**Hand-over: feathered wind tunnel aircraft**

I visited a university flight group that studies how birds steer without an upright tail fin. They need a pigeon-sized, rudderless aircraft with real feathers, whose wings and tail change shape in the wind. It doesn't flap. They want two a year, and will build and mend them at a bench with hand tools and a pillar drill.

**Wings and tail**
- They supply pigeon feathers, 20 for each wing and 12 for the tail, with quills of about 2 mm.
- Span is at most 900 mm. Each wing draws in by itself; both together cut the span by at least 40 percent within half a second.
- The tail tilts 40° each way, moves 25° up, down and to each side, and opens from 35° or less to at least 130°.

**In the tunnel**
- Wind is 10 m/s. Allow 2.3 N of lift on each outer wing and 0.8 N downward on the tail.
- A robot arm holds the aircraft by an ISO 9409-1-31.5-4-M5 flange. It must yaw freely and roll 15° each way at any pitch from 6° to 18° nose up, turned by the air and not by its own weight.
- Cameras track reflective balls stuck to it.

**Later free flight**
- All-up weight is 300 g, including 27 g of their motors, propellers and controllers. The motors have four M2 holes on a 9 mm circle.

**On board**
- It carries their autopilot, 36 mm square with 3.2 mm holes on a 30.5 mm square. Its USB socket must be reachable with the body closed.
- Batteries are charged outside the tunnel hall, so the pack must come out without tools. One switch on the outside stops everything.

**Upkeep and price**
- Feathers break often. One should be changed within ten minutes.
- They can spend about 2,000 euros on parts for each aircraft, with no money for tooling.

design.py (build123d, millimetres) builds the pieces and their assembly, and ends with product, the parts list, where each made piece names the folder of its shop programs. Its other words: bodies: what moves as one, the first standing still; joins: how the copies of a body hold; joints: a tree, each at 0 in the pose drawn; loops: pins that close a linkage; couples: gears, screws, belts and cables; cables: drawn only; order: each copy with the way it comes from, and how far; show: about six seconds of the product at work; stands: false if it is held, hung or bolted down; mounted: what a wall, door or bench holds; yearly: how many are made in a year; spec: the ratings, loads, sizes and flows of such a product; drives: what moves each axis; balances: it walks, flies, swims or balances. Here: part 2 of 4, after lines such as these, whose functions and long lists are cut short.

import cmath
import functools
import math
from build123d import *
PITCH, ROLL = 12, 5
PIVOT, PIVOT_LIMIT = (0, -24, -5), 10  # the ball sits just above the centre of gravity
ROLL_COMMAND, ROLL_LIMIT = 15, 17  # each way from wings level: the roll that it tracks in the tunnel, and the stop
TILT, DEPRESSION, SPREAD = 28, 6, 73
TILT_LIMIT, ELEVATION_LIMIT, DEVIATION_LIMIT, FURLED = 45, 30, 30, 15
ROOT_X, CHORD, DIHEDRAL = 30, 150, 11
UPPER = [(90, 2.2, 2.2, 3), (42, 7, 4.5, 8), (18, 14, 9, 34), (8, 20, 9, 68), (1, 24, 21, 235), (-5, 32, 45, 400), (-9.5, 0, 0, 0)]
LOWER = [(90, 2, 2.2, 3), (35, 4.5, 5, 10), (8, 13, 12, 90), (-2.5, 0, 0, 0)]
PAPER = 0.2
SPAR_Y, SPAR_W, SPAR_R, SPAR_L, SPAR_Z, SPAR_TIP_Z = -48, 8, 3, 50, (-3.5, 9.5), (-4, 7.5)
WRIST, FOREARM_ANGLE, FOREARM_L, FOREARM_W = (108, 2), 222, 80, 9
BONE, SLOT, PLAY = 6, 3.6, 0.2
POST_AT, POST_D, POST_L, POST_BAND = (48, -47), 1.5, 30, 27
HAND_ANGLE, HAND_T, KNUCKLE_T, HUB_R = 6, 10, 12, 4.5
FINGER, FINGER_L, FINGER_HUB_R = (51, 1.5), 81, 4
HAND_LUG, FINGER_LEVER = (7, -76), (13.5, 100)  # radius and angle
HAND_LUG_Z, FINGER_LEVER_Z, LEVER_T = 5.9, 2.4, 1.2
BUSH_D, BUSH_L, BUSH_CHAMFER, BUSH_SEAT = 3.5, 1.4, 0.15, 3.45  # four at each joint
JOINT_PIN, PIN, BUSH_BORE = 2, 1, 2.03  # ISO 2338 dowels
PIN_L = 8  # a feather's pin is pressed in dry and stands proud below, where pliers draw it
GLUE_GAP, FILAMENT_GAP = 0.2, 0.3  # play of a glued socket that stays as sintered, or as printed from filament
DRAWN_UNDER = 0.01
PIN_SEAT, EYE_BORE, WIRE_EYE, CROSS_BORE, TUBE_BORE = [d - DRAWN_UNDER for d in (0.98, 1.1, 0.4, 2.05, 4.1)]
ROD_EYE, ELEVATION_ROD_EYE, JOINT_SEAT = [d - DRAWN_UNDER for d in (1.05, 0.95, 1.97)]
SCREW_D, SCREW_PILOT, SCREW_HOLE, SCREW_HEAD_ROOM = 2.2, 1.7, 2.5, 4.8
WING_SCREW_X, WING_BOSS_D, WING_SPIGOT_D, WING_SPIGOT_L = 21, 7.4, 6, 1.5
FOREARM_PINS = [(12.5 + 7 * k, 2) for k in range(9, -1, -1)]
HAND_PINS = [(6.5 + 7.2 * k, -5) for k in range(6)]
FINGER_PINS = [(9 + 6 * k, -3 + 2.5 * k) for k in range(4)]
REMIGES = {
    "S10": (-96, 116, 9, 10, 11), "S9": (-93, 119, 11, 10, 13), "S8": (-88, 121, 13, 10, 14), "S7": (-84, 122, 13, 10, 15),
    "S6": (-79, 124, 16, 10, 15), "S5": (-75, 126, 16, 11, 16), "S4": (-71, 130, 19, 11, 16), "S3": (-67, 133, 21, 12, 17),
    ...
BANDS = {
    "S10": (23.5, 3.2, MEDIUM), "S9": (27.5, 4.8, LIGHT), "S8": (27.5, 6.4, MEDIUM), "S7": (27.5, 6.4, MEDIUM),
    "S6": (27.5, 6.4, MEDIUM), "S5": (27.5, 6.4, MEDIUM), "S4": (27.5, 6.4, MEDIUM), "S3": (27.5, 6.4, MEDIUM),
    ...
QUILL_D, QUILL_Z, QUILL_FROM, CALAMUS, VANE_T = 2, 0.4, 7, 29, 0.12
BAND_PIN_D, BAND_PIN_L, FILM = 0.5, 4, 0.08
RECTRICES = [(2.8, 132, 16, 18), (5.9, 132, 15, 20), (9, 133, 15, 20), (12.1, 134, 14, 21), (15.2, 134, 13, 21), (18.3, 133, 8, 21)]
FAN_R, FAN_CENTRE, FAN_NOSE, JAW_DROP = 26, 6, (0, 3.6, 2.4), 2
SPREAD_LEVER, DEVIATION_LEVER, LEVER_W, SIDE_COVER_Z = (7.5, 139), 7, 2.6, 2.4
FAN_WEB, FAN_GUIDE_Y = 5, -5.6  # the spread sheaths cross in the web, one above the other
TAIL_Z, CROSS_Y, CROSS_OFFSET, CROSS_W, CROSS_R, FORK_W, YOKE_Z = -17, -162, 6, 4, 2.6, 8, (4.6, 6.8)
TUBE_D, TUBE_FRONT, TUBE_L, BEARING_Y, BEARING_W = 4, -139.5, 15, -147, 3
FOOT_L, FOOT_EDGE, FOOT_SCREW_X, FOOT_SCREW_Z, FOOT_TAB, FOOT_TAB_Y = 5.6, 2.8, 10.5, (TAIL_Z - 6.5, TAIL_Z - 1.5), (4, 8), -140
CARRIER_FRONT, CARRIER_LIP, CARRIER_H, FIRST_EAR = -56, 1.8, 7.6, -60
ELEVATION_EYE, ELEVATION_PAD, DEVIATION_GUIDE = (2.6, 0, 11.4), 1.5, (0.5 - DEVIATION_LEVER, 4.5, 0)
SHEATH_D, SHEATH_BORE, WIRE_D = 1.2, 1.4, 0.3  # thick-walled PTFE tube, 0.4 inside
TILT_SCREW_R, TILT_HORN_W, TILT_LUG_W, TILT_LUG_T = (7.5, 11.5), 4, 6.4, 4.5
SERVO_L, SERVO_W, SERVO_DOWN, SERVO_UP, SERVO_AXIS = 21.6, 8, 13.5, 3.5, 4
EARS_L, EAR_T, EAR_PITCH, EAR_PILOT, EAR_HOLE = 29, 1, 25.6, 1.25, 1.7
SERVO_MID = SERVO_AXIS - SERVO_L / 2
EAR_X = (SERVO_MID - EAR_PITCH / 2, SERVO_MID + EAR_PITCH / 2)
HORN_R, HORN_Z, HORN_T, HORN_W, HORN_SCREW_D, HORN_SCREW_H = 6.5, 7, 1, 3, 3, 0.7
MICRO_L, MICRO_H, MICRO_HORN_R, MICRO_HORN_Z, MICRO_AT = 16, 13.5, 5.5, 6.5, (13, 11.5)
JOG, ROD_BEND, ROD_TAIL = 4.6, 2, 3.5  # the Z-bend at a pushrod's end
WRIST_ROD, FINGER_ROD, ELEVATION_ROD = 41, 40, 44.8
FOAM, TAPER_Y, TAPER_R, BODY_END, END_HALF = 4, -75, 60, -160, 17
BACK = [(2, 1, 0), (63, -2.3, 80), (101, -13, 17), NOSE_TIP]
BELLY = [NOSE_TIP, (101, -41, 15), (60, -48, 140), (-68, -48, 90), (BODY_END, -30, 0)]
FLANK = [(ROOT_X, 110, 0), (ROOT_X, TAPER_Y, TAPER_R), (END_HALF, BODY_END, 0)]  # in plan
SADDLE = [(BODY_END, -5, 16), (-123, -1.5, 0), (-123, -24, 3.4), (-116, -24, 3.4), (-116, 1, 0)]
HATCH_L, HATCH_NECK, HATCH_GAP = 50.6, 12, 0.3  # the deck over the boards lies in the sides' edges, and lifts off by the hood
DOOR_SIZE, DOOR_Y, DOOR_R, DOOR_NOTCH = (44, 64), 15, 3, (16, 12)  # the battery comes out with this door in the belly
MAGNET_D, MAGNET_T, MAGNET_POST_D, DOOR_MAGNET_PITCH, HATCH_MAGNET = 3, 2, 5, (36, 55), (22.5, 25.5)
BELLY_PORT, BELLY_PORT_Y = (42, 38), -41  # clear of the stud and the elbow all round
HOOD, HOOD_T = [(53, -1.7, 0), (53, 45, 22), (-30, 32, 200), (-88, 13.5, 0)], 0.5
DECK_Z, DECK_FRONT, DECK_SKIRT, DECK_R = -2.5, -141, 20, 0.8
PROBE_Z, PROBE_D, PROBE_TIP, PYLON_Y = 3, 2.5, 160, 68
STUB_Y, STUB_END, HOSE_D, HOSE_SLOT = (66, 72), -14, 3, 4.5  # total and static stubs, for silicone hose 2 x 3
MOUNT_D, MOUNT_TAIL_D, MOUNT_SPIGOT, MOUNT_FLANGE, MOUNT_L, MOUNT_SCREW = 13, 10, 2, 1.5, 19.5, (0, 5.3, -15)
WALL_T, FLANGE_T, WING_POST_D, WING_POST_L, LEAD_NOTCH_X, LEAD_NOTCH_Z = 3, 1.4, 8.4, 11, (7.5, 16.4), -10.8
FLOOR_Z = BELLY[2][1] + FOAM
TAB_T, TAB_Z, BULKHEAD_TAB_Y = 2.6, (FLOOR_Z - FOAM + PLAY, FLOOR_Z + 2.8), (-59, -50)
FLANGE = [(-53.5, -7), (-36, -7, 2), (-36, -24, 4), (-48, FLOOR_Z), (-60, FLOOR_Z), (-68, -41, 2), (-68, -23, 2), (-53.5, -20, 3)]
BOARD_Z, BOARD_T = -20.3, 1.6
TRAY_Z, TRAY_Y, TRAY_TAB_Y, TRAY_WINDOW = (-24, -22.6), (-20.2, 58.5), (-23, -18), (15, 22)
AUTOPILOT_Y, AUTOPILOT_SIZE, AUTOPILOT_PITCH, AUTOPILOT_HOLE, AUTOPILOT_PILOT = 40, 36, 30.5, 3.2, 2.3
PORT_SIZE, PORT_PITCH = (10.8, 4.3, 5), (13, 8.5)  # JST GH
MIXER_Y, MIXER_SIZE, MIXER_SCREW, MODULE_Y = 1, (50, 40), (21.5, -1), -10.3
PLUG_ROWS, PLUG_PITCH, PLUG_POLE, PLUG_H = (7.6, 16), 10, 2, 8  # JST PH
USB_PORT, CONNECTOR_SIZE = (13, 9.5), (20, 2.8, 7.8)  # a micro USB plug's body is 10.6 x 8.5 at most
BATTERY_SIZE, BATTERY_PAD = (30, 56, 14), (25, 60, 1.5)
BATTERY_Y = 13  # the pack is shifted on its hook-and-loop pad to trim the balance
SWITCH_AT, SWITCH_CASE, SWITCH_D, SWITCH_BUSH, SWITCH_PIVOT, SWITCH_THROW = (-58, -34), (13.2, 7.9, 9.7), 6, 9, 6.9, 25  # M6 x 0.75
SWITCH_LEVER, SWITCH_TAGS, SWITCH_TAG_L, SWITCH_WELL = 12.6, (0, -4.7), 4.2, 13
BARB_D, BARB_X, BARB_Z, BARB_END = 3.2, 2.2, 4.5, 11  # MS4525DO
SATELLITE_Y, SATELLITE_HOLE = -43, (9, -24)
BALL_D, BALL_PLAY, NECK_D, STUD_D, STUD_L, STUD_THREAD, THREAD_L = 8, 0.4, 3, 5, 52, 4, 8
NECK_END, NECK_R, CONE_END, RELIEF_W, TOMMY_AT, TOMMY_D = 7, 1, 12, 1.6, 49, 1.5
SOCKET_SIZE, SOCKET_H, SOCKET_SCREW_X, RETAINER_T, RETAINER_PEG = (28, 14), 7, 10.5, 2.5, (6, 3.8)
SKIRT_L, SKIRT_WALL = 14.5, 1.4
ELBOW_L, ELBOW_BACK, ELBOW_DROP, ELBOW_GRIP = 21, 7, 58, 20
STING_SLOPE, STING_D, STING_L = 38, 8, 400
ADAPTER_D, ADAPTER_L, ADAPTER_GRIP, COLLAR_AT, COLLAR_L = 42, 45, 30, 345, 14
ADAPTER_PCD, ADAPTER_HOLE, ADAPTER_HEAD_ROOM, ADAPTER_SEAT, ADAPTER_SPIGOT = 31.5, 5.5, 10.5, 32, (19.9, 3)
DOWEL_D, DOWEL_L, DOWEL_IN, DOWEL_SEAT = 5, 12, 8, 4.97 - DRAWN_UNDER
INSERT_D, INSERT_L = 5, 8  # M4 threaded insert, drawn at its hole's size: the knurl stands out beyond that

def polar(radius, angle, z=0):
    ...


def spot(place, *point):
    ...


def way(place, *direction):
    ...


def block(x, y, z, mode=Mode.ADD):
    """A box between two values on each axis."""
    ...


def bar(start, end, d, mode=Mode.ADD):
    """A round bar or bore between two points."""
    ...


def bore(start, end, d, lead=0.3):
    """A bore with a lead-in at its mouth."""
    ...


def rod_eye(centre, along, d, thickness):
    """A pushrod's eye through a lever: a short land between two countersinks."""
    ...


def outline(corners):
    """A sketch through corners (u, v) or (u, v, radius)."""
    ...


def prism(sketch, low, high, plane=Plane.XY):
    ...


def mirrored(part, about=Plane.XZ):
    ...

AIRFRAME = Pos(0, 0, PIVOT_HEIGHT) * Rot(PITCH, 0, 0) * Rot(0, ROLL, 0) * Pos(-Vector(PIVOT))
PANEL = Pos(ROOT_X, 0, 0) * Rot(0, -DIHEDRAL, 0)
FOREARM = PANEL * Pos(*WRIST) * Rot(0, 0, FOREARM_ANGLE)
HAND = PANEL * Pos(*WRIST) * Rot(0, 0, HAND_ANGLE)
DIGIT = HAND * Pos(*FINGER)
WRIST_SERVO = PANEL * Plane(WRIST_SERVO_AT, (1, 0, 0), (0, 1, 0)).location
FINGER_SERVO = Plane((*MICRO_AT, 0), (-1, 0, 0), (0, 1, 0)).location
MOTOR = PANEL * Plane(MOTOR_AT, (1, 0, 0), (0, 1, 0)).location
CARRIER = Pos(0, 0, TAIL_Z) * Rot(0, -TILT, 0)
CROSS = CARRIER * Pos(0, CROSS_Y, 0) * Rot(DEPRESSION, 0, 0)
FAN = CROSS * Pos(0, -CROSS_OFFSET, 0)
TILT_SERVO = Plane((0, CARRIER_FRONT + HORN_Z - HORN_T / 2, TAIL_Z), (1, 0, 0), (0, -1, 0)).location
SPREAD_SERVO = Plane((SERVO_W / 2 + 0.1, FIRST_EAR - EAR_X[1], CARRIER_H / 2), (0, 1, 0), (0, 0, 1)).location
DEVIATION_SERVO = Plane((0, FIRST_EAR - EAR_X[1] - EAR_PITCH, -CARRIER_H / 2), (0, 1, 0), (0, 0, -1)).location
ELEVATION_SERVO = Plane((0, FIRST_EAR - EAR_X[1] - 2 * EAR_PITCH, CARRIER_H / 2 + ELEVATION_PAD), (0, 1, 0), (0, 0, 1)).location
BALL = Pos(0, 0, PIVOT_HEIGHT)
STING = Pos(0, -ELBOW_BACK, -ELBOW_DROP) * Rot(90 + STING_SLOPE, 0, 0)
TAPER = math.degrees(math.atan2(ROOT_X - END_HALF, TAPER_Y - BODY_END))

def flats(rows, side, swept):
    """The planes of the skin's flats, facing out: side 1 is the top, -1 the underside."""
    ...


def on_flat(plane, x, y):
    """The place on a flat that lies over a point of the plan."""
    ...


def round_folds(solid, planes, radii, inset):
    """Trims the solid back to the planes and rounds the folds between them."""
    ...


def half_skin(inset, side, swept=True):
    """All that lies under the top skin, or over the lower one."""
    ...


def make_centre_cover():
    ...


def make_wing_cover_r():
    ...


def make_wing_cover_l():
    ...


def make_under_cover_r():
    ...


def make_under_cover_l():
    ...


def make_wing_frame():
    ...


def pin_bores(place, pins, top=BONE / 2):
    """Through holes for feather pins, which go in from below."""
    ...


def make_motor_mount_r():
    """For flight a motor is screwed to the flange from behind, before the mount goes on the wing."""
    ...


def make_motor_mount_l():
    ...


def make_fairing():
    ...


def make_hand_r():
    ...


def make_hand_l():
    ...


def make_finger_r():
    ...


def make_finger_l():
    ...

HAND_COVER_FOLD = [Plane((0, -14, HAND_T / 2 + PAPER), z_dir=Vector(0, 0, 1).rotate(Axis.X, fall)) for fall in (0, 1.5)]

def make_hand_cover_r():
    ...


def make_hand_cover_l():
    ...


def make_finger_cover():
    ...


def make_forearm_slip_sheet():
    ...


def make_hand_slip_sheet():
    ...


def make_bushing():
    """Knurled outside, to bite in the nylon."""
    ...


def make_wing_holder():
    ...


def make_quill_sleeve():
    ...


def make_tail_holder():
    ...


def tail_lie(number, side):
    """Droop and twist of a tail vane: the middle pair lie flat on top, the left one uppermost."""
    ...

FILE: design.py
def make_feather_carrier():
    with BuildPart() as fan:
        with BuildSketch():
            with Locations((0, FAN_CENTRE)):
                Circle(FAN_R + 2)
            add(outline([FAN_NOSE, (-11, -8.5, 6), (-21, -11, 1.5), (-21, -30), (21, -30), (21, -11, 1.5), (11, -8.5, 6)]), mode=Mode.INTERSECT)
        extrude(amount=BONE / 2, both=True)
        # Two plates on a web, whose tail is the stop between the middle feathers
        block((-25, 25), (-30, 5), (-SLOT / 2, SLOT / 2), Mode.SUBTRACT)
        add(prism(outline([(FAN_WEB, -3.5), (-FAN_WEB, -3.5), (-FAN_WEB, -14), (-0.8, -17), (-0.8, -22), (-1.3, -26), (1.3, -26), (0.8, -22), (0.8, -17), (FAN_WEB, -14)]), -SLOT / 2, SLOT / 2))
        # The lower jaw is dropped for a long pivot
        add(prism(outline([FAN_NOSE, (-5, -1.9), (-5, -10), (5, -10), (5, -1.9)]), -BONE / 2 - JAW_DROP, -BONE / 2))
        block((-25, 25), (-3.5, 5), (-SLOT / 2 - JAW_DROP, 0), Mode.SUBTRACT)
        with BuildSketch(Plane.XY.offset(SLOT / 2)):  # deviation lever
            SlotCenterPoint((-DEVIATION_LEVER / 2, 0), (0, 0), LEVER_W)
            with Locations((-DEVIATION_LEVER, 0)):
                Circle(WIRE_EYE / 2, mode=Mode.SUBTRACT)
        extrude(amount=LEVER_T)
        with BuildSketch(Plane.YZ):
            with Locations((FAN_GUIDE_Y, 0)):
                SlotCenterToCenter(SHEATH_BORE, SHEATH_BORE, rotation=90)
        extrude(amount=FAN_WEB, both=True, mode=Mode.SUBTRACT)
        pin_bores(Pos(), [(side * x, fan_pin_y(x)) for x, *_ in RECTRICES for side in (1, -1)])
        bore((0, 0, BONE / 2), (0, 0, -BONE / 2 - JAW_DROP), CROSS_BORE, 0.2)
    return fan.part


def fan_pin_y(x):
    return FAN_CENTRE - math.sqrt(FAN_R**2 - x**2)


def make_tail_cover():
    with BuildPart() as cover:
        with BuildSketch():
            with Locations((0, -16)):
                Circle(46)
            add(outline([(-3, -2), (-18, -11), (-36, -46), (-36, -70), (36, -70), (36, -46), (18, -11), (3, -2)]), mode=Mode.INTERSECT)
        extrude(amount=PAPER / 2, both=True)
    return cover.part


def make_tail_side_cover():
    with BuildPart() as cover:
        with BuildSketch():
            Circle(38)
            add(outline([(6, 2), (6, -3), (38, -29), (42, 2)]), mode=Mode.INTERSECT)
        extrude(amount=PAPER / 2, both=True)
    return cover.part


def make_tail_bearing():
    """Held from the right, since the deviation sheath swings through under it from the left."""
    rear, front = BEARING_Y - BEARING_W / 2, BEARING_Y + BEARING_W / 2
    inner, outer, low, high = FOOT_SCREW_X - FOOT_EDGE, FOOT_SCREW_X + FOOT_EDGE, FOOT_SCREW_Z[0] - FOOT_EDGE, FOOT_SCREW_Z[1] + FOOT_EDGE
    with BuildPart() as post:
        bar((0, rear, TAIL_Z), (0, front, TAIL_Z), TUBE_D + 3.6)
        add(prism(outline([(0, high), (0, FOOT_SCREW_Z[1]), (inner, low, 2), (outer, low, 2), (outer, high, 2)]), -front, -rear, Plane.XZ))
        bore((0, front, TAIL_Z), (0, rear, TAIL_Z), TUBE_BORE)
        for z in FOOT_SCREW_Z:
            bar((FOOT_SCREW_X, rear, z), (FOOT_SCREW_X, front, z), SCREW_HOLE, Mode.SUBTRACT)
    return post.part


def make_bearing_foot():
    """A block in the corner between the belly and the right side, glued to both."""
    rear = BEARING_Y + BEARING_W / 2
    front, across = rear + FOOT_L, (FOOT_SCREW_X - FOOT_EDGE, ROOT_X)
    with BuildPart() as foot:
        block(across, (rear, front), (FOOT_SCREW_Z[1] + FOOT_EDGE, FLOOR_Z))
        block(across, (rear, front + 5), (FOOT_SCREW_Z[0] - 5, FLOOR_Z))
        split(bisect_by=SIDE_FOLD[1].offset(-FOAM), keep=Keep.BOTTOM)
        add(prism(hull(FOAM), -ROOT_X, ROOT_X, Plane.YZ), mode=Mode.INTERSECT)
        with Locations(on_flat(REAR_FLOOR, FOOT_SCREW_X, FOOT_TAB_Y)):  # a tab places it in the belly
            block((-FOOT_TAB[0] / 2, FOOT_TAB[0] / 2), (-FOOT_TAB[1] / 2, FOOT_TAB[1] / 2), (PLAY - FOAM, PLAY))
        for z in FOOT_SCREW_Z:
            bore((FOOT_SCREW_X, rear, z), (FOOT_SCREW_X, front, z), SCREW_PILOT)
    return foot.part


# ---------------------------------------------------------------- pushrods

def rod_path(length, first, second):
    """Corners of a pushrod along x, from the middle of its first eye; first and second are the ways of its two jogs."""
    start = Vector(first) * (JOG / 2)
    knee = start + Vector(length, 0, 0)
    end, tail = knee + Vector(second) * JOG, Vector(ROD_TAIL, 0, 0)
    return [-start - tail, -start, start, knee, end, end + tail]


RODS = {
    "wrist": (1, rod_path(WRIST_ROD, (0, -1, 0), (0, 0, 1))),
    "finger": (1, rod_path(FINGER_ROD, (0, -1, 0), (0, 0, -1))),
    "elevation": (0.9, rod_path(ELEVATION_ROD, (0, 0, -1), (0, -1, 0))),
}


def make_pushrod(name, side="R"):
    d, corners = RODS[name]
    with BuildPart() as rod:
        with BuildLine():
            FilletPolyline(*corners, radius=ROD_BEND)
        with BuildSketch(Plane(corners[0], z_dir=(1, 0, 0))):
            Circle(d / 2)
        sweep()
    return rod.part if side == "R" else mirrored(rod.part)


def linkage(name, servo, radius, height, about, frame, eye):
    """Places of the horn and of the pushrod that reaches from it to the eye."""
    corners = RODS[name][1]
    reach = corners[3] + (corners[4] - corners[3]).normalized() * (JOG / 2)
    target = spot(servo.inverse(), eye) - Vector(0, 0, height)
    swing = math.degrees(math.acos((target.length**2 + radius**2 - reach.length**2) / (2 * radius * math.hypot(target.X, target.Y))))
    bearing = math.degrees(math.atan2(target.Y, target.X))
    horn = servo * Rot(0, 0, max((bearing + swing, bearing - swing), key=lambda a: polar(1, a).dot(polar(1, about))))
    pin = spot(horn, radius, 0, height)
    wanted = way(frame.inverse(), eye - pin)
    return horn, Location(pin, frame.orientation) * Location((0, 0, 0), reach.cross(wanted), reach.get_angle(wanted))


# ---------------------------------------------------------------- body

def inner_corners(corners, inset):
    """The corners of a bent strip's inner face; the strip turns clockwise."""
    points = [Vector(u, v) for u, v, _ in corners]
    normals = [(b - a).normalized().rotate(Axis.Z, -90) for a, b in zip(points, points[1:])]
    moved = [p + (a + b) * (inset / (1 + a.dot(b))) for p, a, b in zip(points, normals[:1] + normals, normals + normals[-1:])]
    return [(p.X, p.Y, max(r - inset, 0)) for p, (_, _, r) in zip(moved, corners)]


def strip(corners, thickness):
    return outline(corners + inner_corners(corners, thickness)[::-1])


def hull(inset):
    """The body's side view, less an inset along back and belly."""
    return outline([*inner_corners(BACK[:-1] + BELLY[1:], inset), (BODY_END, 1)])


REAR_FLOOR = Plane((0, *BELLY[3][:2]), z_dir=(0, BELLY[4][1] - BELLY[3][1], BELLY[3][0] - BODY_END)).offset(FOAM)
DOOR = Pos(0, DOOR_Y, FLOOR_Z)
HATCH = Pos(0, *BACK[0][:2]) * Rot(math.degrees(math.atan2(BACK[1][1] - BACK[0][1], BACK[1][0] - BACK[0][0])), 0, 0)
NOSE_DECK = [(*tuple(spot(HATCH, 0, HATCH_L, 0))[1:], 0), *BACK[1:]]
# Where the magnets of each pair meet, with z toward the door or the hatch
DOOR_CATCHES = [DOOR * place * Rot(180, 0, 0) for place in GridLocations(*DOOR_MAGNET_PITCH, 2, 2)]
HATCH_CATCHES = [HATCH * Pos(side * HATCH_MAGNET[0], HATCH_MAGNET[1], -FOAM) for side in (1, -1)]
SWITCH = Plane((ROOT_X - FOAM - FLANGE_T, *SWITCH_AT), (0, 1, 0), (1, 0, 0)).location


def make_belly():
    half = ROOT_X - FOAM
    with BuildPart() as belly:
        add(prism(strip(BELLY, FOAM), -half, half, Plane.YZ))
        with BuildSketch(Plane.XY.offset(FLOOR_Z - FOAM)):
            with Locations((0, BELLY_PORT_Y)):  # port for the tunnel pivot
                RectangleRounded(*BELLY_PORT, 11)
            with Locations((0, DOOR_Y)):
                RectangleRounded(*DOOR_SIZE, DOOR_R)
            with Locations((0, DOOR_Y + DOOR_SIZE[1] / 2)):  # a fingertip hooks the door here
                SlotOverall(2 * DOOR_NOTCH[1], DOOR_NOTCH[0], rotation=90)
            for rear, front in (BULKHEAD_TAB_Y, TRAY_TAB_Y):  # notches place the bulkhead and the tray
                with Locations(*[(side * half, (rear + front) / 2) for side in (1, -1)]):
                    Rectangle(2 * TAB_T + GLUE_GAP, front - rear + GLUE_GAP)
        extrude(amount=FOAM + 1, mode=Mode.SUBTRACT)
        with Locations(on_flat(REAR_FLOOR, FOOT_SCREW_X, FOOT_TAB_Y)):
            Box(FOOT_TAB[0] + GLUE_GAP, FOOT_TAB[1] + GLUE_GAP, 3 * FOAM, mode=Mode.SUBTRACT)
        flank = inner_corners(FLANK, FOAM)
        add(prism(outline(flank + [(flank[-1][0] - 1.5, BODY_END - 9), (1.5 - flank[-1][0], BODY_END - 9)] + [(-x, y, r) for x, y, r in flank[::-1]]), -60, 0), mode=Mode.INTERSECT)
    return belly.part


def make_battery_door():
    with BuildPart() as door:
        with BuildSketch():
            RectangleRounded(DOOR_SIZE[0] - 2 * HATCH_GAP, DOOR_SIZE[1] - 2 * HATCH_GAP, DOOR_R)
        extrude(amount=FOAM / 2, both=True)
        with GridLocations(*DOOR_MAGNET_PITCH, 2, 2):
            Hole((MAGNET_D + GLUE_GAP) / 2)
    return door.part


def make_hatch():
    neck, shoulder = ROOT_X - FOAM - HATCH_GAP, HATCH_NECK + HATCH_GAP
    with BuildPart() as hatch:
        with BuildSketch():
            add(outline([(0, 0), (neck, 0), (neck, shoulder), (ROOT_X, shoulder), (ROOT_X, HATCH_L - HATCH_GAP), (0, HATCH_L - HATCH_GAP)]))
            mirror(about=Plane.YZ)
        extrude(amount=FOAM / 2, both=True)
        with Locations(*[(side * HATCH_MAGNET[0], HATCH_MAGNET[1]) for side in (1, -1)]):
            Hole((MAGNET_D + GLUE_GAP) / 2)
    return hatch.part


def make_nose_deck():
    with BuildPart() as deck:
        add(prism(strip(NOSE_DECK, FOAM), FOAM - ROOT_X, ROOT_X - FOAM, Plane.YZ))
        with BuildSketch(Pos(0, sum(STUB_Y) / 2, -6) * Rot(-13, 0, 0)):  # passes the probe's stubs with their hoses on
            SlotCenterToCenter(STUB_Y[1] - STUB_Y[0], HOSE_SLOT, rotation=90)
        extrude(amount=FOAM, both=True, mode=Mode.SUBTRACT)
    return deck.part


SIDE_FOLD = [Plane((ROOT_X, TAPER_Y, 0), z_dir=polar(1, -turn)) for turn in (0, TAPER)]


@functools.cache
def body_side():
    with BuildPart() as side:
        add(prism(strip(FLANK, FOAM), -60, 10))
        # Cut square to the board: along x ahead of the fold, along the taper's normal behind it
        view = outline(BACK[:-1] + BELLY[1:] + SADDLE)
        ahead = prism(view, 0, 40, Plane.YZ).split(Plane.XZ.offset(-TAPER_Y), Keep.BOTTOM)
        behind = Solid.extrude((Plane.YZ.offset(-20) * Pos(42 * math.tan(math.radians(TAPER)), 0) * view).face(), polar(70, -TAPER)).split(Plane.XZ.offset(-TAPER_Y), Keep.TOP)
        add(ahead + behind, mode=Mode.INTERSECT)
        add(half_skin(PAPER, -1, False), mode=Mode.SUBTRACT)  # the root rib's seat
        with Locations(HATCH):  # the hatch's seat
            block((0, ROOT_X), (HATCH_NECK, HATCH_L), (-FOAM, FOAM), Mode.SUBTRACT)
    return side.part


def make_body_side_r():
    with BuildPart() as side:
        add(body_side())
        with BuildSketch(Plane.YZ.offset(ROOT_X)):  # ways to the switch and to both boards' USB sockets
            with Locations(SWITCH_AT):
                Circle(SWITCH_WELL / 2)
            with Locations((MIXER_Y + MODULE_Y, BOARD_Z + BOARD_T + 5.3), (AUTOPILOT_Y, BOARD_Z + BOARD_T + 1.3)):
                RectangleRounded(*USB_PORT, 2)
        extrude(amount=-FOAM, mode=Mode.SUBTRACT)
    return side.part


def make_body_side_l():
    return mirrored(body_side(), Plane.YZ)


DECK_FOLDS = [Plane((-ROOT_X, TAPER_Y, 0), z_dir=polar(1, 180 + TAPER)).offset(PAPER), Plane.XY.offset(DECK_Z), SIDE_FOLD[1].offset(PAPER)]


def make_rear_deck():
    stock = Solid.make_box(2 * ROOT_X, DECK_FRONT - BODY_END, DECK_SKIRT + 2, Plane((-ROOT_X, BODY_END, DECK_Z - DECK_SKIRT)))
    with BuildPart() as deck:
        add(round_folds(stock, DECK_FOLDS, [DECK_R] * 2, 0))
        add(round_folds(stock, DECK_FOLDS, [DECK_R] * 2, PAPER), mode=Mode.SUBTRACT)
    return deck.part


def make_hood():
    with BuildPart() as hood:
        add(prism(strip(HOOD[::-1], HOOD_T), -ROOT_X, ROOT_X, Plane.YZ))
    return hood.part


def make_hood_cheek():
    with BuildPart() as cheek:
        with BuildSketch():
            add(outline([*inner_corners(HOOD[::-1], HOOD_T), (50, -10), (HOOD[-1][0], -10)]))
            add(hull(0), mode=Mode.SUBTRACT)
            add(outline([(14, -12), (14, 25, 14), (-46, 22), (-46, 40), (-100, 40), (-100, -12)]), mode=Mode.SUBTRACT)  # stands clear of the wing
        extrude(amount=FOAM / 2, both=True)
    return cheek.part


def make_probe_pylon():
    with BuildPart() as pylon:
        with BuildSketch(Plane.XY.offset(PROBE_Z)):
            with BuildLine():
                Spline((0, 95), (4, 92), (5.5, 84), (4.5, 72), (1, 56), tangents=((1, 0), (-0.3, -1)))
                Polyline((1, 56), (0, 56), (0, 95))
            make_face()
        revolve(axis=Axis((0, 0, PROBE_Z), (0, 1, 0)))
        with BuildSketch(Plane.XY.offset(PROBE_Z - 0.5)):
            with Locations((0, PYLON_Y)):
                Ellipse(3.4, 13)
        extrude(amount=-16)
        add(prism(hull(0), -ROOT_X, ROOT_X, Plane.YZ), mode=Mode.SUBTRACT)
        # A slot from below, so that it is set down over the probe and its stubs
        with BuildSketch(Plane.XZ.offset(-96)):
            SlotCenterPoint((0, STUB_END), (0, PROBE_Z), PROBE_D + GLUE_GAP)
        extrude(amount=96 - STUB_Y[0] + (PROBE_D + GLUE_GAP) / 2, mode=Mode.SUBTRACT)
    return pylon.part


def make_bulkhead():
    half, face, top = ROOT_X - FOAM, TILT_SERVO.position.Y, SPAR_Z[0] - PLAY
    _, py, pz = PIVOT
    with BuildPart() as bulkhead:
        # A wall under the spar; on each side a post for the wing, and a flange that stands on the belly by a tab
        block((-half, half), (face, face + WALL_T), (TAIL_Z - 8, top))
        for side in (1, -1):
            flange_x = sorted((side * half, side * (half - FLANGE_T)))
            add(prism(outline(FLANGE), *flange_x, Plane.YZ))
            block((side * half, side * (half - TAB_T)), BULKHEAD_TAB_Y, TAB_Z)
            block([side * x for x in LEAD_NOTCH_X], (face, face + WALL_T), (LEAD_NOTCH_Z, top), Mode.SUBTRACT)
            mouth, seat = Vector(side * WING_SCREW_X, SPAR_Y, top), Vector(side * WING_SCREW_X, SPAR_Y, SPAR_Z[0] - WING_SPIGOT_L)
            bar(mouth, mouth - (0, 0, WING_POST_L), WING_POST_D)
            bore(mouth, seat, WING_SPIGOT_D + 2 * PLAY, 0.2)
            bore(seat, seat - (0, 0, 8.5), SCREW_PILOT)
        with BuildSketch(SWITCH):  # the switch's hole, with a key
            Circle(SWITCH_D / 2 + PLAY)
            with Locations((SWITCH_D / 2, 0)):
                Rectangle(0.7, 0.8, mode=Mode.SUBTRACT)
        extrude(amount=FLANGE_T, mode=Mode.SUBTRACT)
        # A bridge over the tilt servo to the ball's socket
        block((-6, 6), (face + 1, py - 9.5), (TAIL_Z + SERVO_W / 2 + 0.5, top))
        block((-6, 6), (SPAR_Y + SPAR_W / 2 + 2 * PLAY, py), (pz, pz + SOCKET_H))
        with BuildSketch(Plane.XY.offset(pz)):
            with Locations((0, py)):
                SlotOverall(*SOCKET_SIZE)
        extrude(amount=SOCKET_H)
        with Locations(PIVOT):
            Sphere((BALL_D + BALL_PLAY) / 2, mode=Mode.SUBTRACT)
        bore(spot(Pos(PIVOT), *RETAINER_PEG), spot(Pos(PIVOT), *RETAINER_PEG, 2), 2.8)
        for side in (1, -1):
            bore((side * SOCKET_SCREW_X, py, pz), (side * SOCKET_SCREW_X, py, pz + SOCKET_H), SCREW_PILOT)
        # The tilt servo's seat, and under it a slot for the driver of the horn's screws
        add(prism(outline([(-6, TAIL_Z - 8), (-1, TAIL_Z - 15.5, 3), (10, TAIL_Z - 15.5, 3), (14, TAIL_Z - 8)]), -face - WALL_T, -face, Plane.XZ))
        with Locations(TILT_SERVO):
            for x in EAR_X:
                block((x - 2.2, x + 2.2), (-2.5, 2.5), (-4.5, 0))
            block((SERVO_AXIS - SERVO_L - PLAY, SERVO_AXIS + PLAY), (-SERVO_W / 2 - PLAY, SERVO_W / 2 + PLAY), (-8, 5), Mode.SUBTRACT)
            block((SERVO_MID - EARS_L / 2 - PLAY, 0), (-3 - PLAY, 3 + PLAY), (0, 5), Mode.SUBTRACT)
        with BuildSketch(TILT_SERVO):
            SlotCenterPoint(polar(TILT_SCREW_R[1] / 2, TILT - 90), polar(TILT_SCREW_R[1], TILT - 90), 4.4)
        extrude(amount=-WALL_T, mode=Mode.SUBTRACT)
        for x in EAR_X:
            bar(spot(TILT_SERVO, x, 0, 0), spot(TILT_SERVO, x, 0, -5), EAR_PILOT, Mode.SUBTRACT)
    return bulkhead.part


def stud_funnel(throat_wall=0, mouth_wall=0):
    """The oval room that the stud swings in, with a wall round it."""
    along_stud = Plane((0, 0, 0), (1, 0, 0), way(Rot(-PITCH, 0, 0), 0, 0, -1))
    limits = [math.radians(limit) for limit in (ROLL_LIMIT, PIVOT_LIMIT)]
    with BuildPart() as funnel:
        for depth, wall in ((0, throat_wall), (SKIRT_L, mouth_wall)):
            with BuildSketch(along_stud.offset(depth)):
                SlotOverall(*[(STUD_D + PLAY) / math.cos(limit) + 2 * (depth * math.tan(limit) + wall) for limit in limits])
        loft(ruled=True)
    return funnel.part


def make_ball_retainer():
    """Its skirt stands round the stud, and is the pivot's stop in pitch and roll."""
    with BuildPart() as retainer:
        add(stud_funnel(2 * SKIRT_WALL, SKIRT_WALL))
        split(bisect_by=Plane.XY, keep=Keep.BOTTOM)
        with BuildSketch():
            SlotOverall(*SOCKET_SIZE)
        extrude(amount=-RETAINER_T)
        bar(RETAINER_PEG, (*RETAINER_PEG, 1.2), 2)  # lets it on one way round only
        Sphere((BALL_D + BALL_PLAY) / 2, mode=Mode.SUBTRACT)
        add(stud_funnel(), mode=Mode.SUBTRACT)
        with GridLocations(2 * SOCKET_SCREW_X, 0, 2, 1):
            Hole(SCREW_HOLE / 2)
    return retainer.part


MIXER = Pos(0, MIXER_Y, BOARD_Z)
MIXER_HOLES = [Pos(side * MIXER_SCREW[0], MIXER_SCREW[1]) for side in (1, -1)]
AUTOPILOT = Pos(0, AUTOPILOT_Y, BOARD_Z)
AUTOPILOT_SCREWS, AUTOPILOT_PEGS = [[Pos(side * AUTOPILOT_PITCH / 2, row * AUTOPILOT_PITCH / 2) for side in (1, -1)] for row in (-1, 1)]


def make_avionics_tray():
    """A table over the battery, with the two boards one behind the other under the hatch."""
    half, (rear, front), (low, high) = ROOT_X - FOAM, TRAY_Y, TRAY_Z
    wide, narrow, ledge = half - 0.5, half - 5, MIXER_Y + MIXER_SIZE[1] / 2
    with BuildPart() as tray:
        with BuildSketch(Plane.XY.offset(low)):
            add(outline([(0, rear), (wide, rear), (wide, 30), (narrow, 36), (narrow, front, 4), (0, front)]))
            mirror(about=Plane.YZ)
            with Locations((0, (rear + front) / 2)):
                with GridLocations(TRAY_WINDOW[0] + 3, TRAY_WINDOW[1] + 3, 2, 3):
                    RectangleRounded(*TRAY_WINDOW, 3, mode=Mode.SUBTRACT)
        extrude(amount=high - low)
        # A guard between the battery and the stud; it and a ledge bear the mixer board's edges
        block((-9, 9), (rear, rear + FLANGE_T), (FLOOR_Z, low))
        block((-9, 9), (rear, rear + 2), (high, BOARD_Z))
        block((-narrow, narrow), (ledge - 1.4, ledge), (low, BOARD_Z))
        # Legs with the door's magnets, whose feet stand on the belly; the rear feet have tabs
        for x, y, _ in [catch.position for catch in DOOR_CATCHES]:
            bar((x, y, FLOOR_Z), (x, y, high), MAGNET_POST_D)
            block((x, math.copysign(half, x)), (y - 2, y + 2), (FLOOR_Z, TAB_Z[1]))
        for side in (1, -1):
            edge = (side * half, side * (half - TAB_T))
            block(edge, (TRAY_TAB_Y[0], DOOR_Y - DOOR_MAGNET_PITCH[1] / 2), (FLOOR_Z, TAB_Z[1]))
            block(edge, TRAY_TAB_Y, TAB_Z)
        # Posts with the hatch's magnets
        for catch in HATCH_CATCHES:
            bar(catch.position, spot(catch, 0, 0, (low + high) / 2 - catch.position.Z), MAGNET_POST_D)
        for catch in DOOR_CATCHES + HATCH_CATCHES:
            bar(catch.position, spot(catch, 0, 0, -MAGNET_T), MAGNET_D + GLUE_GAP, Mode.SUBTRACT)
        # Bosses, blind so that no screw's point faces the battery
        for board, holes, pilot in ((MIXER, MIXER_HOLES, SCREW_PILOT), (AUTOPILOT, AUTOPILOT_SCREWS, AUTOPILOT_PILOT)):
            for hole in holes:
                bar(spot(board * hole, 0, 0, 0), spot(board * hole, 0, 0, -6.6), 6)
                bore(spot(board * hole, 0, 0, 0), spot(board * hole, 0, 0, -5.6), pilot)
        for peg in AUTOPILOT_PEGS:
            bar(spot(AUTOPILOT * peg, 0, 0, 0), spot(AUTOPILOT * peg, 0, 0, low - BOARD_Z), 6)
            add(Solid.make_cone(AUTOPILOT_HOLE / 2 - 0.1, AUTOPILOT_HOLE / 2 - 0.4, BOARD_T + 1, Plane(AUTOPILOT * peg)))
    return tray.part


def make_mixer_board():
    with BuildPart() as board:
        with BuildSketch():
            RectangleRounded(*MIXER_SIZE, 2)
            with Locations(*MIXER_HOLES):
                Circle(SCREW_HOLE / 2, mode=Mode.SUBTRACT)
        extrude(amount=BOARD_T)
    return board.part


# ---------------------------------------------------------------- tunnel sting

def make_ball_stud():
    with BuildPart() as stud:
        with BuildSketch(Plane.XZ) as section:
            Circle(BALL_D / 2)
            split(bisect_by=Plane.YZ)
            tip, half = -STUD_L - THREAD_L, STUD_THREAD / 2
            add(outline([(0, 0), (0, tip), (half - 0.5, tip), (half, tip + 0.5), (half, -STUD_L - RELIEF_W), (half - 0.5, -STUD_L - RELIEF_W), (half - 0.5, -STUD_L), (STUD_D / 2, -STUD_L), (STUD_D / 2, -CONE_END), (NECK_D / 2, -NECK_END), (NECK_D / 2, 0)]))
            fillet(section.vertices().sort_by_distance((NECK_D / 2, -BALL_D / 2, 0))[0], NECK_R)
        revolve(axis=Axis.Z)
        bar((-STUD_D, 0, -TOMMY_AT), (STUD_D, 0, -TOMMY_AT), TOMMY_D, Mode.SUBTRACT)  # a pin through here tightens it
    return stud.part


def make_sting_elbow():
    with BuildPart() as elbow:
        with BuildSketch(Plane.XZ):
            add(outline([(0, -STUD_L), (0, -STUD_L - ELBOW_L), (5.5, -STUD_L - ELBOW_L, 3), (11, -STUD_L, 1)]))
        revolve(axis=Axis.Z)
        bar(STING.position, spot(STING, 0, 0, ELBOW_GRIP), STING_D + 4)
        bore(spot(STING, 0, 0, ELBOW_GRIP), spot(STING, 0, 0, 3), STING_D + FILAMENT_GAP, 0.5)
        bar((0, 0, -STUD_L), (0, 0, -STUD_L - INSERT_L - 1), INSERT_D, Mode.SUBTRACT)  # for the threaded insert
    return elbow.part


def make_sting_rod():
    with BuildPart() as rod:
        bar((0, 0, 3), (0, 0, STING_L), STING_D)
    return rod.part


def make_sting_collar():
    with BuildPart() as collar:
        Cylinder(STING_D / 2 + 1.5, COLLAR_L)
        Hole((STING_D + FILAMENT_GAP) / 2)
    return collar.part


def make_arm_adapter():
    """Stands on the face that bolts to the tunnel's robot arm: a spigot centres it there, and a dowel clocks it."""
    spigot, depth = ADAPTER_SPIGOT[0] / 2, ADAPTER_SPIGOT[1]
    with BuildPart() as adapter:
        with BuildSketch(Plane.XZ):
            add(outline([(0, -depth), (spigot - 0.6, -depth), (spigot, 0.6 - depth), (spigot, 0), (ADAPTER_D / 2, 0), (ADAPTER_D / 2 - 1, ADAPTER_L, 11), (0, ADAPTER_L)]))
        revolve(axis=Axis.Z)
        bore((0, 0, ADAPTER_L), (0, 0, ADAPTER_L - ADAPTER_GRIP), STING_D + FILAMENT_GAP, 0.5)
        with BuildSketch(Plane.XY.offset(ADAPTER_SEAT)):  # pockets for the screws' heads
            with PolarLocations(ADAPTER_PCD, 4, 45):
                SlotCenterToCenter(ADAPTER_PCD, ADAPTER_HEAD_ROOM)
        extrude(amount=ADAPTER_L - ADAPTER_SEAT, mode=Mode.SUBTRACT)
        with PolarLocations(ADAPTER_PCD / 2, 4, 45):
            Hole(ADAPTER_HOLE / 2)
        bore((ADAPTER_PCD / 2, 0, 0), (ADAPTER_PCD / 2, 0, DOWEL_IN), DOWEL_SEAT)
    return adapter.part


# ---------------------------------------------------------------- bought parts

def make_servo():
    with BuildPart() as case:
        block((SERVO_AXIS - SERVO_L, SERVO_AXIS), (-SERVO_W / 2, SERVO_W / 2), (-SERVO_DOWN, SERVO_UP))
        chamfer(case.edges().filter_by(Axis.Z), 0.4)
        block((SERVO_MID - EARS_L / 2, SERVO_MID + EARS_L / 2), (-3, 3), (0, EAR_T))
        bar((0, 0, SERVO_UP), (0, 0, SERVO_UP + 0.6), 6.5)
        bar((0, 0, SERVO_UP - 2), (0, 0, SERVO_UP + 1), 3.1, Mode.SUBTRACT)
        with Locations(*[(x, 0) for x in EAR_X]):
            Hole(EAR_HOLE / 2)
    return case.part


def make_micro_servo():
    with BuildPart() as case:
        block((SERVO_AXIS - MICRO_L, SERVO_AXIS), (-SERVO_W / 2, SERVO_W / 2), (-MICRO_H, 0))
        bar((0, 0, 0), (0, 0, 3), 6)
        bar((0, 0, 0), (0, 0, 3), 3.1, Mode.SUBTRACT)
    return case.part


def horn_arm(radius, width=HORN_W, play=0):
    with BuildSketch() as arm:
        Circle(2.4 + play)
        SlotCenterPoint((radius / 2, 0), (radius, 0), width + 2 * play)
    return arm.sketch


def blank_horn(radius, height, seat, width=HORN_W):
    """A servo's output shaft with its horn and the horn's screw."""
    crown = height + HORN_T / 2 + HORN_SCREW_H
    with BuildPart() as horn:
        bar((0, 0, seat), (0, 0, crown), HORN_SCREW_D)
        fillet(horn.edges().sort_by(Axis.Z)[-1], 0.5)
        bar((0, 0, height - 2.6), (0, 0, height), 4.8)
        add(prism(horn_arm(radius, width), height - HORN_T / 2, height + HORN_T / 2))
        with Locations(Pos(0, 0, crown), Pos(0, 0, crown) * Rot(0, 0, 90)):
            Box(1.6, 0.4, 1, mode=Mode.SUBTRACT)
    return horn.part


def make_horn(radius, height, seat, eye=ROD_EYE):
    """Drilled and countersunk for a pushrod or a wire."""
    with BuildPart() as horn:
        add(blank_horn(radius, height, seat))
        rod_eye((radius, 0, height), (0, 0, 1), eye + DRAWN_UNDER, HORN_T)
    return horn.part


def make_tilt_horn():
    with BuildPart() as horn:
        add(blank_horn(TILT_SCREW_R[1], HORN_Z, SERVO_UP - 2, TILT_HORN_W))
        with Locations(*[(r, 0) for r in TILT_SCREW_R]):
            Hole(EAR_HOLE / 2)
    return horn.part


def make_dowel(d, length):
    with BuildPart() as dowel:
        bar((0, 0, 0), (0, 0, length), d)
        chamfer(dowel.edges().filter_by(GeomType.CIRCLE), d / 10)
    return dowel.part


def make_tube(d, bore_d, length):
    with BuildPart() as tube:
        bar((0, 0, 0), (0, 0, length), d)
        if bore_d:
            Hole(bore_d / 2)
    return tube.part


def make_tapping_screw(d, length):
    with BuildPart() as screw:
        with BuildSketch(Plane.XZ):
            add(outline([(0, -length), (0.1 * d, -length), (d / 2, 0.8 * d - length), (d / 2, 0), (0.95 * d, 0), (0.95 * d, 0.48 * d), (0.65 * d, 0.83 * d), (0, 0.83 * d)]))
        revolve(axis=Axis.Z)
        with Locations((0, 0, 0.83 * d)):
            Box(d, d / 4, 0.8 * d, mode=Mode.SUBTRACT)
            Box(d / 4, d, 0.8 * d, mode=Mode.SUBTRACT)
    return screw.part


def make_insert():
    with BuildPart() as insert:
        bar((0, 0, 0), (0, 0, -INSERT_L), INSERT_D)
        Hole(STUD_THREAD / 2)
    return insert.part


def make_module(x, y, z):
    """A battery or a small board in its shrink sleeve, standing on z = 0."""
    with BuildPart() as module:
        Box(x, y, z, align=(Align.CENTER, Align.CENTER, Align.MIN))
        fillet(module.edges().filter_by(Axis.Y), z / 5)
    return module.part

def make_satellite_receiver():
    with BuildPart() as receiver:
        block((-15, 15), (-15, 15), (0, 4))
        block((-12.5, 12.5), (-12.5, 12.5), (4, 8))  # patch antenna
    return receiver.part


def make_airspeed_sensor():
    with BuildPart() as sensor:
        block((-8, 8), (-9, 9), (0, BOARD_T))
        block((-6, 6), (-4, 6), (BOARD_T, 7))
        block((-4, 4), (-9, -5), (BOARD_T, 5))  # keyed socket
        for x in (-BARB_X, BARB_X):
            bar((x, 6, BARB_Z), (x, BARB_END, BARB_Z), BARB_D)
    return sensor.part


def make_airspeed_probe():
    with BuildPart() as probe:
        with BuildLine():
            FilletPolyline((0, PROBE_TIP, PROBE_Z), (0, STUB_Y[0], PROBE_Z), (0, STUB_Y[0], STUB_END), radius=4)
        with BuildSketch(Plane((0, PROBE_TIP, PROBE_Z), z_dir=(0, 1, 0))):
            Circle(PROBE_D / 2)
        sweep()
        bar((0, STUB_Y[1], PROBE_Z), (0, STUB_Y[1], STUB_END), PROBE_D - 0.1)
        bar((0, PROBE_TIP, PROBE_Z), (0, PROBE_TIP - 20, PROBE_Z), 1, Mode.SUBTRACT)
    return probe.part


PORTS = {name: Pos((k % 2 - 0.5) * PORT_PITCH[0], (k // 2 - 1) * PORT_PITCH[1], BOARD_T)
         for k, name in enumerate(["POWER", "TELEM2", "CAN", "GPS", "TELEM1", "RCIN"])}


def make_autopilot():
    with BuildPart() as autopilot:
        with BuildSketch():
            RectangleRounded(AUTOPILOT_SIZE, AUTOPILOT_SIZE, 2.5)
            with Locations(*AUTOPILOT_SCREWS, *AUTOPILOT_PEGS):
                Circle(AUTOPILOT_HOLE / 2, mode=Mode.SUBTRACT)
        extrude(amount=BOARD_T)
        with Locations(*PORTS.values()):  # keyed sockets, plugged from above
            Box(*PORT_SIZE, align=(Align.CENTER, Align.CENTER, Align.MIN))
        block((AUTOPILOT_SIZE / 2 - 5.3, AUTOPILOT_SIZE / 2), (-3.8, 3.8), (BOARD_T, BOARD_T + 2.6))  # USB socket
    return autopilot.part


def make_microcontroller():
    with BuildPart() as module:
        block((-17.8, 17.8), (-8.9, 8.9), (2.5, 2.5 + BOARD_T))
        for y in (-7.62, 7.62):  # pin strips
            block((-17.7, 17.7), (y - 1.25, y + 1.25), (0, 2.5))
        block((-7, 3), (-5, 5), (4, 5.3))
        block((12.5, 17.8), (-3.8, 3.8), (4, 6.6))  # USB socket
    return module.part


def make_plug(poles):
    """A shrouded JST PH header with the lead's plug in it; a rib in the shroud's gap lets it in one way round only."""
    half = (poles - 1) * PLUG_POLE / 2
    with BuildPart() as plug:
        block((-half - 1.95, half + 1.95), (-2.8, 1.7), (0, 6))
        block((0.5 - half, half - 0.5), (1.2, 1.7), (2, 6), Mode.SUBTRACT)
        block((-half - 1.3, half + 1.3), (-2.3, 1.2), (6, PLUG_H))
        block((-0.5, 0.5), (1.2, 1.7), (2.5, PLUG_H))
    return plug.part


def make_switch():
    length, width, depth = SWITCH_CASE
    with BuildPart() as switch:
        bar((0, 0, 0), (0, 0, SWITCH_BUSH), SWITCH_D)
        chamfer(switch.edges().sort_by(Axis.Z)[-1], 0.4)
        block((SWITCH_D / 2 - 0.45, SWITCH_D), (-0.5, 0.5), (0, SWITCH_BUSH), Mode.SUBTRACT)  # keyway
        bar((0, 0, SWITCH_PIVOT), (0, 0, SWITCH_BUSH), 4.3, Mode.SUBTRACT)
        with Locations((0, 0, SWITCH_PIVOT)):
            Sphere(2.2, mode=Mode.SUBTRACT)
        block((-length / 2, length / 2), (-width / 2, width / 2), (-depth, 0))
        for x in SWITCH_TAGS:
            block((x - 0.4, x + 0.4), (-1, 1), (-depth - SWITCH_TAG_L, -depth))
    return switch.part


def make_switch_lever():
    with BuildPart() as lever:
        Sphere(2.15)
        Cone(1, 1.5, SWITCH_LEVER, align=(Align.CENTER, Align.CENTER, Align.MIN))
        fillet(lever.edges().sort_by(Axis.Z)[-1], 1.2)
    return lever.part


def make_switch_nut():
    with BuildPart() as nut:
        with BuildSketch():
            RegularPolygon(4, 6, major_radius=False)
            Circle(SWITCH_D / 2, mode=Mode.SUBTRACT)
        extrude(amount=2)
    return nut.part


def make_magnet():
    with BuildPart() as magnet:
        bar((0, 0, 0), (0, 0, MAGNET_T), MAGNET_D)
        chamfer(magnet.edges().filter_by(GeomType.CIRCLE), 0.15)
    return magnet.part


def make_marker(d):
    with BuildPart() as marker:
        bar((0, 0, 0), (0, 0, 1), d)
        with Locations((0, 0, d / 2 + 0.4)):
            Sphere(d / 2)
    return marker.part


# ---------------------------------------------------------------- where everything goes

SIDES = ("R", "L")
FACE_UP = {"R": Pos(), "L": Rot(180, 0, 0)}  # a flat cover is turned over for the left side


def sided(place, side="R"):
    """From the airframe's axes to the product's; on the left, for a piece that is mirrored about its own XZ plane."""
    if side == "L":
        plane = Plane(place)
        place = Plane(*[(-v.X, v.Y, v.Z) for v in (plane.origin, plane.x_dir, plane.z_dir)]).location
    return AIRFRAME * place


def both(*places):
    return [sided(place, side) for side in SIDES for place in places]


BONES = [("forearm", FOREARM, FOREARM_ANGLE, pin) for pin in FOREARM_PINS] + [("hand", HAND, HAND_ANGLE, pin) for pin in HAND_PINS] + [("finger", DIGIT, HAND_ANGLE, pin) for pin in FINGER_PINS]
REMEX = {name: bone * Pos(*pin) * Rot(0, 0, REMIGES[name][0] - angle) for name, (_, bone, angle, pin) in zip(REMIGES, BONES)}
REMEX_BONE = {name: row[0] for name, row in zip(REMIGES, BONES)}
FAN_SHARE = {n: (n - 0.5) / (len(RECTRICES) - 0.5) for n in range(1, len(RECTRICES) + 1)}
RECTRIX = {n: Pos(x, fan_pin_y(x)) * Rot(0, 0, SPREAD * FAN_SHARE[n] - 90) for n, (x, *_) in enumerate(RECTRICES, 1)}


def band_pull(span, bore_d, grade):
    """The pull of a rubber ring that lies round two quills; the span between them and the pull are complex numbers in the panel."""
    stretch = (2 * abs(span) + math.pi * QUILL_D) / (math.pi * bore_d)
    rated = 6 / math.pi  # its stretch when it is three bores long
    return grade * (stretch - stretch**-2) / (rated - rated**-2) * span / abs(span)


def rest_angles(wrist, finger):
    """Each quill's angle in the panel where the pulls of its two elastics balance; the finger holds the outermost."""
    hand = HAND * Rot(0, 0, wrist)
    bones = {"forearm": FOREARM, "hand": hand, "finger": hand * Pos(*FINGER) * Rot(0, 0, finger)}
    pins = [complex(*tuple(spot(PANEL.inverse() * bones[on], *pin))[:2]) for on, _, _, pin in BONES]
    angles = [math.radians(row[0] + (wrist + finger) * k / (len(REMIGES) - 1)) for k, row in enumerate(REMIGES.values())]
    for _ in range(8000):  # each quill gives way a little to the torque on it
        arms = [cmath.rect(band[0], angle) for band, angle in zip(BANDS.values(), angles)]
        ends = [complex(POST_AT[0], POST_AT[1] - POST_BAND), *[pin + arm for pin, arm in zip(pins, arms)]]
        pulls = [band_pull(b - a, *band[1:]) for a, b, band in zip(ends, ends[1:], BANDS.values())]
        for k, arm in enumerate(arms[:-1]):
            angles[k] += 0.002 * (arm.conjugate() * (pulls[k + 1] - pulls[k])).imag
    return dict(zip(REMIGES, map(math.degrees, angles)))


def on_tail(frame, place, side):
    """A place on the right or left of the tilted tail, in the product's axes."""
    return AIRFRAME * frame * AIRFRAME.inverse() * sided(place, side)


WRIST_EYE = spot(HAND, polar(*HAND_LUG, HAND_LUG_Z))
FINGER_EYE = spot(DIGIT, polar(*FINGER_LEVER, FINGER_LEVER_Z))
CROSS_EYE = spot(CROSS, *ELEVATION_EYE)
WRIST_HORN, WRIST_LINK = linkage("wrist", WRIST_SERVO, HORN_R, HORN_Z, -90, PANEL, WRIST_EYE)
FINGER_HORN, FINGER_LINK = linkage("finger", HAND * FINGER_SERVO, MICRO_HORN_R, MICRO_HORN_Z, 90, HAND, FINGER_EYE)
ELEVATION_HORN, ELEVATION_LINK = linkage("elevation", CARRIER * ELEVATION_SERVO, HORN_R, HORN_Z, -90, CARRIER * Rot(0, 0, -90), CROSS_EYE)
SPREAD_RATIO, DEVIATION_RATIO = SPREAD_LEVER[0] / HORN_R, DEVIATION_LEVER / HORN_R
SPREAD_HORN = SPREAD_SERVO * Rot(0, 0, -90 + SPREAD_RATIO * (SPREAD - FURLED) / 2)
DEVIATION_HORN = CARRIER * DEVIATION_SERVO * Rot(0, 0, -90)
TILT_HORN = TILT_SERVO * Rot(0, 0, TILT - 90)
SERVOS = [*both(WRIST_SERVO), *[sided(p) for p in (TILT_SERVO, CARRIER * ELEVATION_SERVO, CARRIER * DEVIATION_SERVO)], *[on_tail(CARRIER, SPREAD_SERVO, s) for s in SIDES]]
HORNS = [*both(WRIST_HORN), *[sided(p) for p in (TILT_HORN, ELEVATION_HORN, DEVIATION_HORN)], *[on_tail(CARRIER, SPREAD_HORN, s) for s in SIDES]]


def bush_places(joint, half):
    return [joint * Rot(turn, 0, 0) * Pos(0, 0, BUSH_L / 2 - half) for turn in (180, 0)]


def film_places(bone, pins):
    return [bone * Pos(0, pins[0][1], z * (SLOT - FILM) / 2) for z in (1, -1)]


# Avionics
PLUGS = {name: Pos((k % 5 - 2) * PLUG_PITCH, PLUG_ROWS[k // 5], BOARD_T) for k, name in enumerate(
    ["spread R", "deviation", "tilt", "elevation", "spread L", "wrist L", "finger L", "autopilot", "finger R", "wrist R"])}
SERVO_PLUGS = [name for name in PLUGS if name != "autopilot"]
SUPPLY_PADS = [Vector(-MIXER_SCREW[0], MODULE_Y + y, BOARD_T) for y in (2.3, -2.3)]
BATTERY = Pos(0, BATTERY_Y, FLOOR_Z + BATTERY_PAD[2])
PROTECTION = BATTERY * Pos(0, 0, BATTERY_SIZE[2])
BATTERY_PLUG, BALANCE_PLUG = [BATTERY * Plane((side * BATTERY_SIZE[0] / 2, 0, BATTERY_SIZE[2] / 2), (0, 0, -side), (side, 0, 0)).location for side in (1, -1)]
AIRSPEED = Plane((FLANGE_T + FOAM - ROOT_X, -59, -33), (0, 0, -1), (1, 0, 0)).location
SATELLITE = on_flat(flats(UPPER, 1, False)[4], 0, SATELLITE_Y)
TELEMETRY = on_flat(REAR_FLOOR, 0, -86)


def on_wall(side, y, z):
    """A place on the inside of the right or left wall, with its y toward the nose."""
    wall = SIDE_FOLD[y < TAPER_Y].offset(-FOAM)
    x = wall.intersect(Axis((0, y, z), (1, 0, 0))).X
    return Plane((side * x, y, z), (0, 0, side), (-side * wall.z_dir.X, -wall.z_dir.Y, 0)).location


RECEIVER, REGULATOR, FUSE = on_wall(1, -95, -29), on_wall(-1, -95, -28.5), on_wall(1, -30, -34)
POST = PANEL * Pos(*POST_AT, QUILL_Z) * Rot(90, 0, 0)
ADAPTER = BALL * STING * Pos(0, 0, STING_L + ADAPTER_L - ADAPTER_GRIP) * Rot(180, 0, 0)


def on_hood(k, share):
    (y0, z0, _), (y1, z1, _) = HOOD[k:k + 2]
    return Pos(0, y0 + (y1 - y0) * share, z0 + (z1 - z0) * share) * Rot(math.degrees(math.atan2(z0 - z1, y0 - y1)), 0, 0)


def on_vane(number, side, x, y):
    return on_tail(FAN, RECTRIX[number] * Pos(CALAMUS, 0, 0) * Rot(0, tail_lie(number, side)[0], 0) * Pos(x, y, VANE_T / 2), side)


CONNECTORS = [Plane(seat.position, way(PANEL, 1, 0, 0).project_to_plane(Plane((0, 0, 0), z_dir=way(seat, 0, 0, 1))), way(seat, 0, 0, -1)).location
              for seat in (on_flat(flats(LOWER, -1, True)[-1].offset(-PAPER), 45, y) for y in (-34, -27))]

# Motion capture markers: place, the copy it is stuck to, and that copy's body
MARKERS = [
    *[(sided(on_flat(flats(UPPER, 1, True)[k], x, y), s), f"Wing cover {s}-1", "airframe") for s in SIDES for k, x, y in ((3, 76, -14), (5, 118, -49), (5, 62, -69))],
    *[(sided(HAND * Pos(17, 4.5, KNUCKLE_T / 2), s), f"Hand {s}-1", f"hand {s}") for s in SIDES],
    *[(sided(HAND * on_flat(HAND_COVER_FOLD[k], x, y), s), f"Hand cover {s}-1", f"hand {s}") for s in SIDES for k, x, y in ((0, 49, 1), (1, 44, -32))],
    *[(sided(FAN * Pos(x, y, BONE / 2 + PAPER)), "Tail cover-1", "tail") for x, y in ((10, -18), (27, -47))],
    (on_vane(1, "L", 24, -3.8), "Tail feather 1 L-1", "T1 L"),
    (on_vane(1, "L", 62, -14), "Tail feather 1 L-1", "T1 L"),
]
HOOD_MARKERS = [sided(on_hood(1, 0.44)), sided(on_hood(2, 0.36))]

if __name__ == "__main__":
    holder, sleeve, tail_holder, pin, band_pin = make_wing_holder(), make_quill_sleeve(), make_tail_holder(), make_dowel(PIN, PIN_L), make_tube(BAND_PIN_D, 0, BAND_PIN_L)
    servo, horn, micro, micro_horn = make_servo(), make_horn(HORN_R, HORN_Z, SERVO_UP - 2), make_micro_servo(), make_horn(MICRO_HORN_R, MICRO_HORN_Z, 0)
    wire_horn = make_horn(HORN_R, HORN_Z, SERVO_UP - 2, WIRE_EYE)
    bushing, forearm_film, hand_film = make_bushing(), make_forearm_slip_sheet(), make_hand_slip_sheet()
    wrist_pin, finger_pin, post = make_dowel(JOINT_PIN, KNUCKLE_T), make_dowel(JOINT_PIN, HAND_T), make_tube(POST_D, 0, POST_L)
    ear_screw, autopilot_screw = make_tapping_screw(1.6, 4.5), make_tapping_screw(2.9, 6.5)
    mixer_screw, short_screw, mount_screw, wing_screw = [make_tapping_screw(SCREW_D, length) for length in (6.5, 8, 10, 22)]
    fairing, finger_cover, side_cover, cheek = make_fairing(), make_finger_cover(), make_tail_side_cover(), make_hood_cheek()
    magnet, plug, marker, large_marker = make_magnet(), make_plug(3), make_marker(6.4), make_marker(9.5)
    connector = make_module(*CONNECTOR_SIZE)
    assembly = Compound(children=[
        AIRFRAME * make_wing_frame(),  # Wing frame-1
        *[place * wing_screw for place in both(Pos(WING_SCREW_X, SPAR_Y, SPAR_Z[1]))],  # Wing screw
        AIRFRAME * make_centre_cover(),  # Centre cover-1
        AIRFRAME * make_wing_cover_r(),  # Wing cover R-1
        AIRFRAME * make_wing_cover_l(),  # Wing cover L-1
        AIRFRAME * make_under_cover_r(),  # Under cover R-1
        AIRFRAME * make_under_cover_l(),  # Under cover L-1
        sided(MOTOR, "R") * make_motor_mount_r(),  # Motor mount R-1
        sided(MOTOR, "L") * make_motor_mount_l(),  # Motor mount L-1
        *[place * mount_screw for place in both(MOTOR * Pos(MOUNT_SCREW) * Rot(-90, 0, 0))],  # Mount screw
        *[place * fairing for place in both(MOTOR * Pos(0, 0, -MOUNT_SPIGOT))],  # Fairing
        *[place * post for place in both(POST)],  # Band post
        sided(HAND, "R") * make_hand_r(),  # Hand R-1
        sided(HAND, "L") * make_hand_l(),  # Hand L-1
        sided(DIGIT, "R") * make_finger_r(),  # Finger R-1
        sided(DIGIT, "L") * make_finger_l(),  # Finger L-1
        sided(HAND, "R") * make_hand_cover_r(),  # Hand cover R-1
        sided(HAND, "L") * make_hand_cover_l(),  # Hand cover L-1
        *[sided(DIGIT * Pos(0, 0, (BONE + PAPER) / 2), s) * FACE_UP[s] * finger_cover for s in SIDES],  # Finger cover
        *[place * bushing for place in both(*bush_places(HAND, BONE / 2), *bush_places(DIGIT, BONE / 2))],  # Bushing
        *[place * bushing for place in both(*bush_places(HAND, KNUCKLE_T / 2), *bush_places(DIGIT, HAND_T / 2))],  # Bushing
        *[place * wrist_pin for place in both(HAND * Pos(0, 0, -KNUCKLE_T / 2))],  # Wrist pin
        *[place * finger_pin for place in both(DIGIT * Pos(0, 0, -HAND_T / 2))],  # Finger pin
        *[place * forearm_film for place in both(*film_places(FOREARM, FOREARM_PINS))],  # Forearm slip sheet
        *[place * hand_film for place in both(*film_places(HAND, HAND_PINS))],  # Hand slip sheet
        *[place * servo for place in SERVOS],  # Servo
        *[place * horn for place in HORNS[:2]],  # Horn
        HORNS[2] * make_tilt_horn(),  # Tilt horn-1
        *[sided(CARRIER * Pos(0, CARRIER_FRONT, -r) * Rot(-90, 0, 0)) * ear_screw for r in TILT_SCREW_R],  # Horn screw
        HORNS[3] * make_horn(HORN_R, HORN_Z, SERVO_UP - 2, ELEVATION_ROD_EYE),  # Elevation horn-1
        *[place * wire_horn for place in HORNS[4:]],  # Wire horn
        *[place * Pos(x, 0, EAR_T) * ear_screw for place in SERVOS for x in EAR_X],  # Servo screw
        *[place * micro for place in both(HAND * FINGER_SERVO)],  # Finger servo
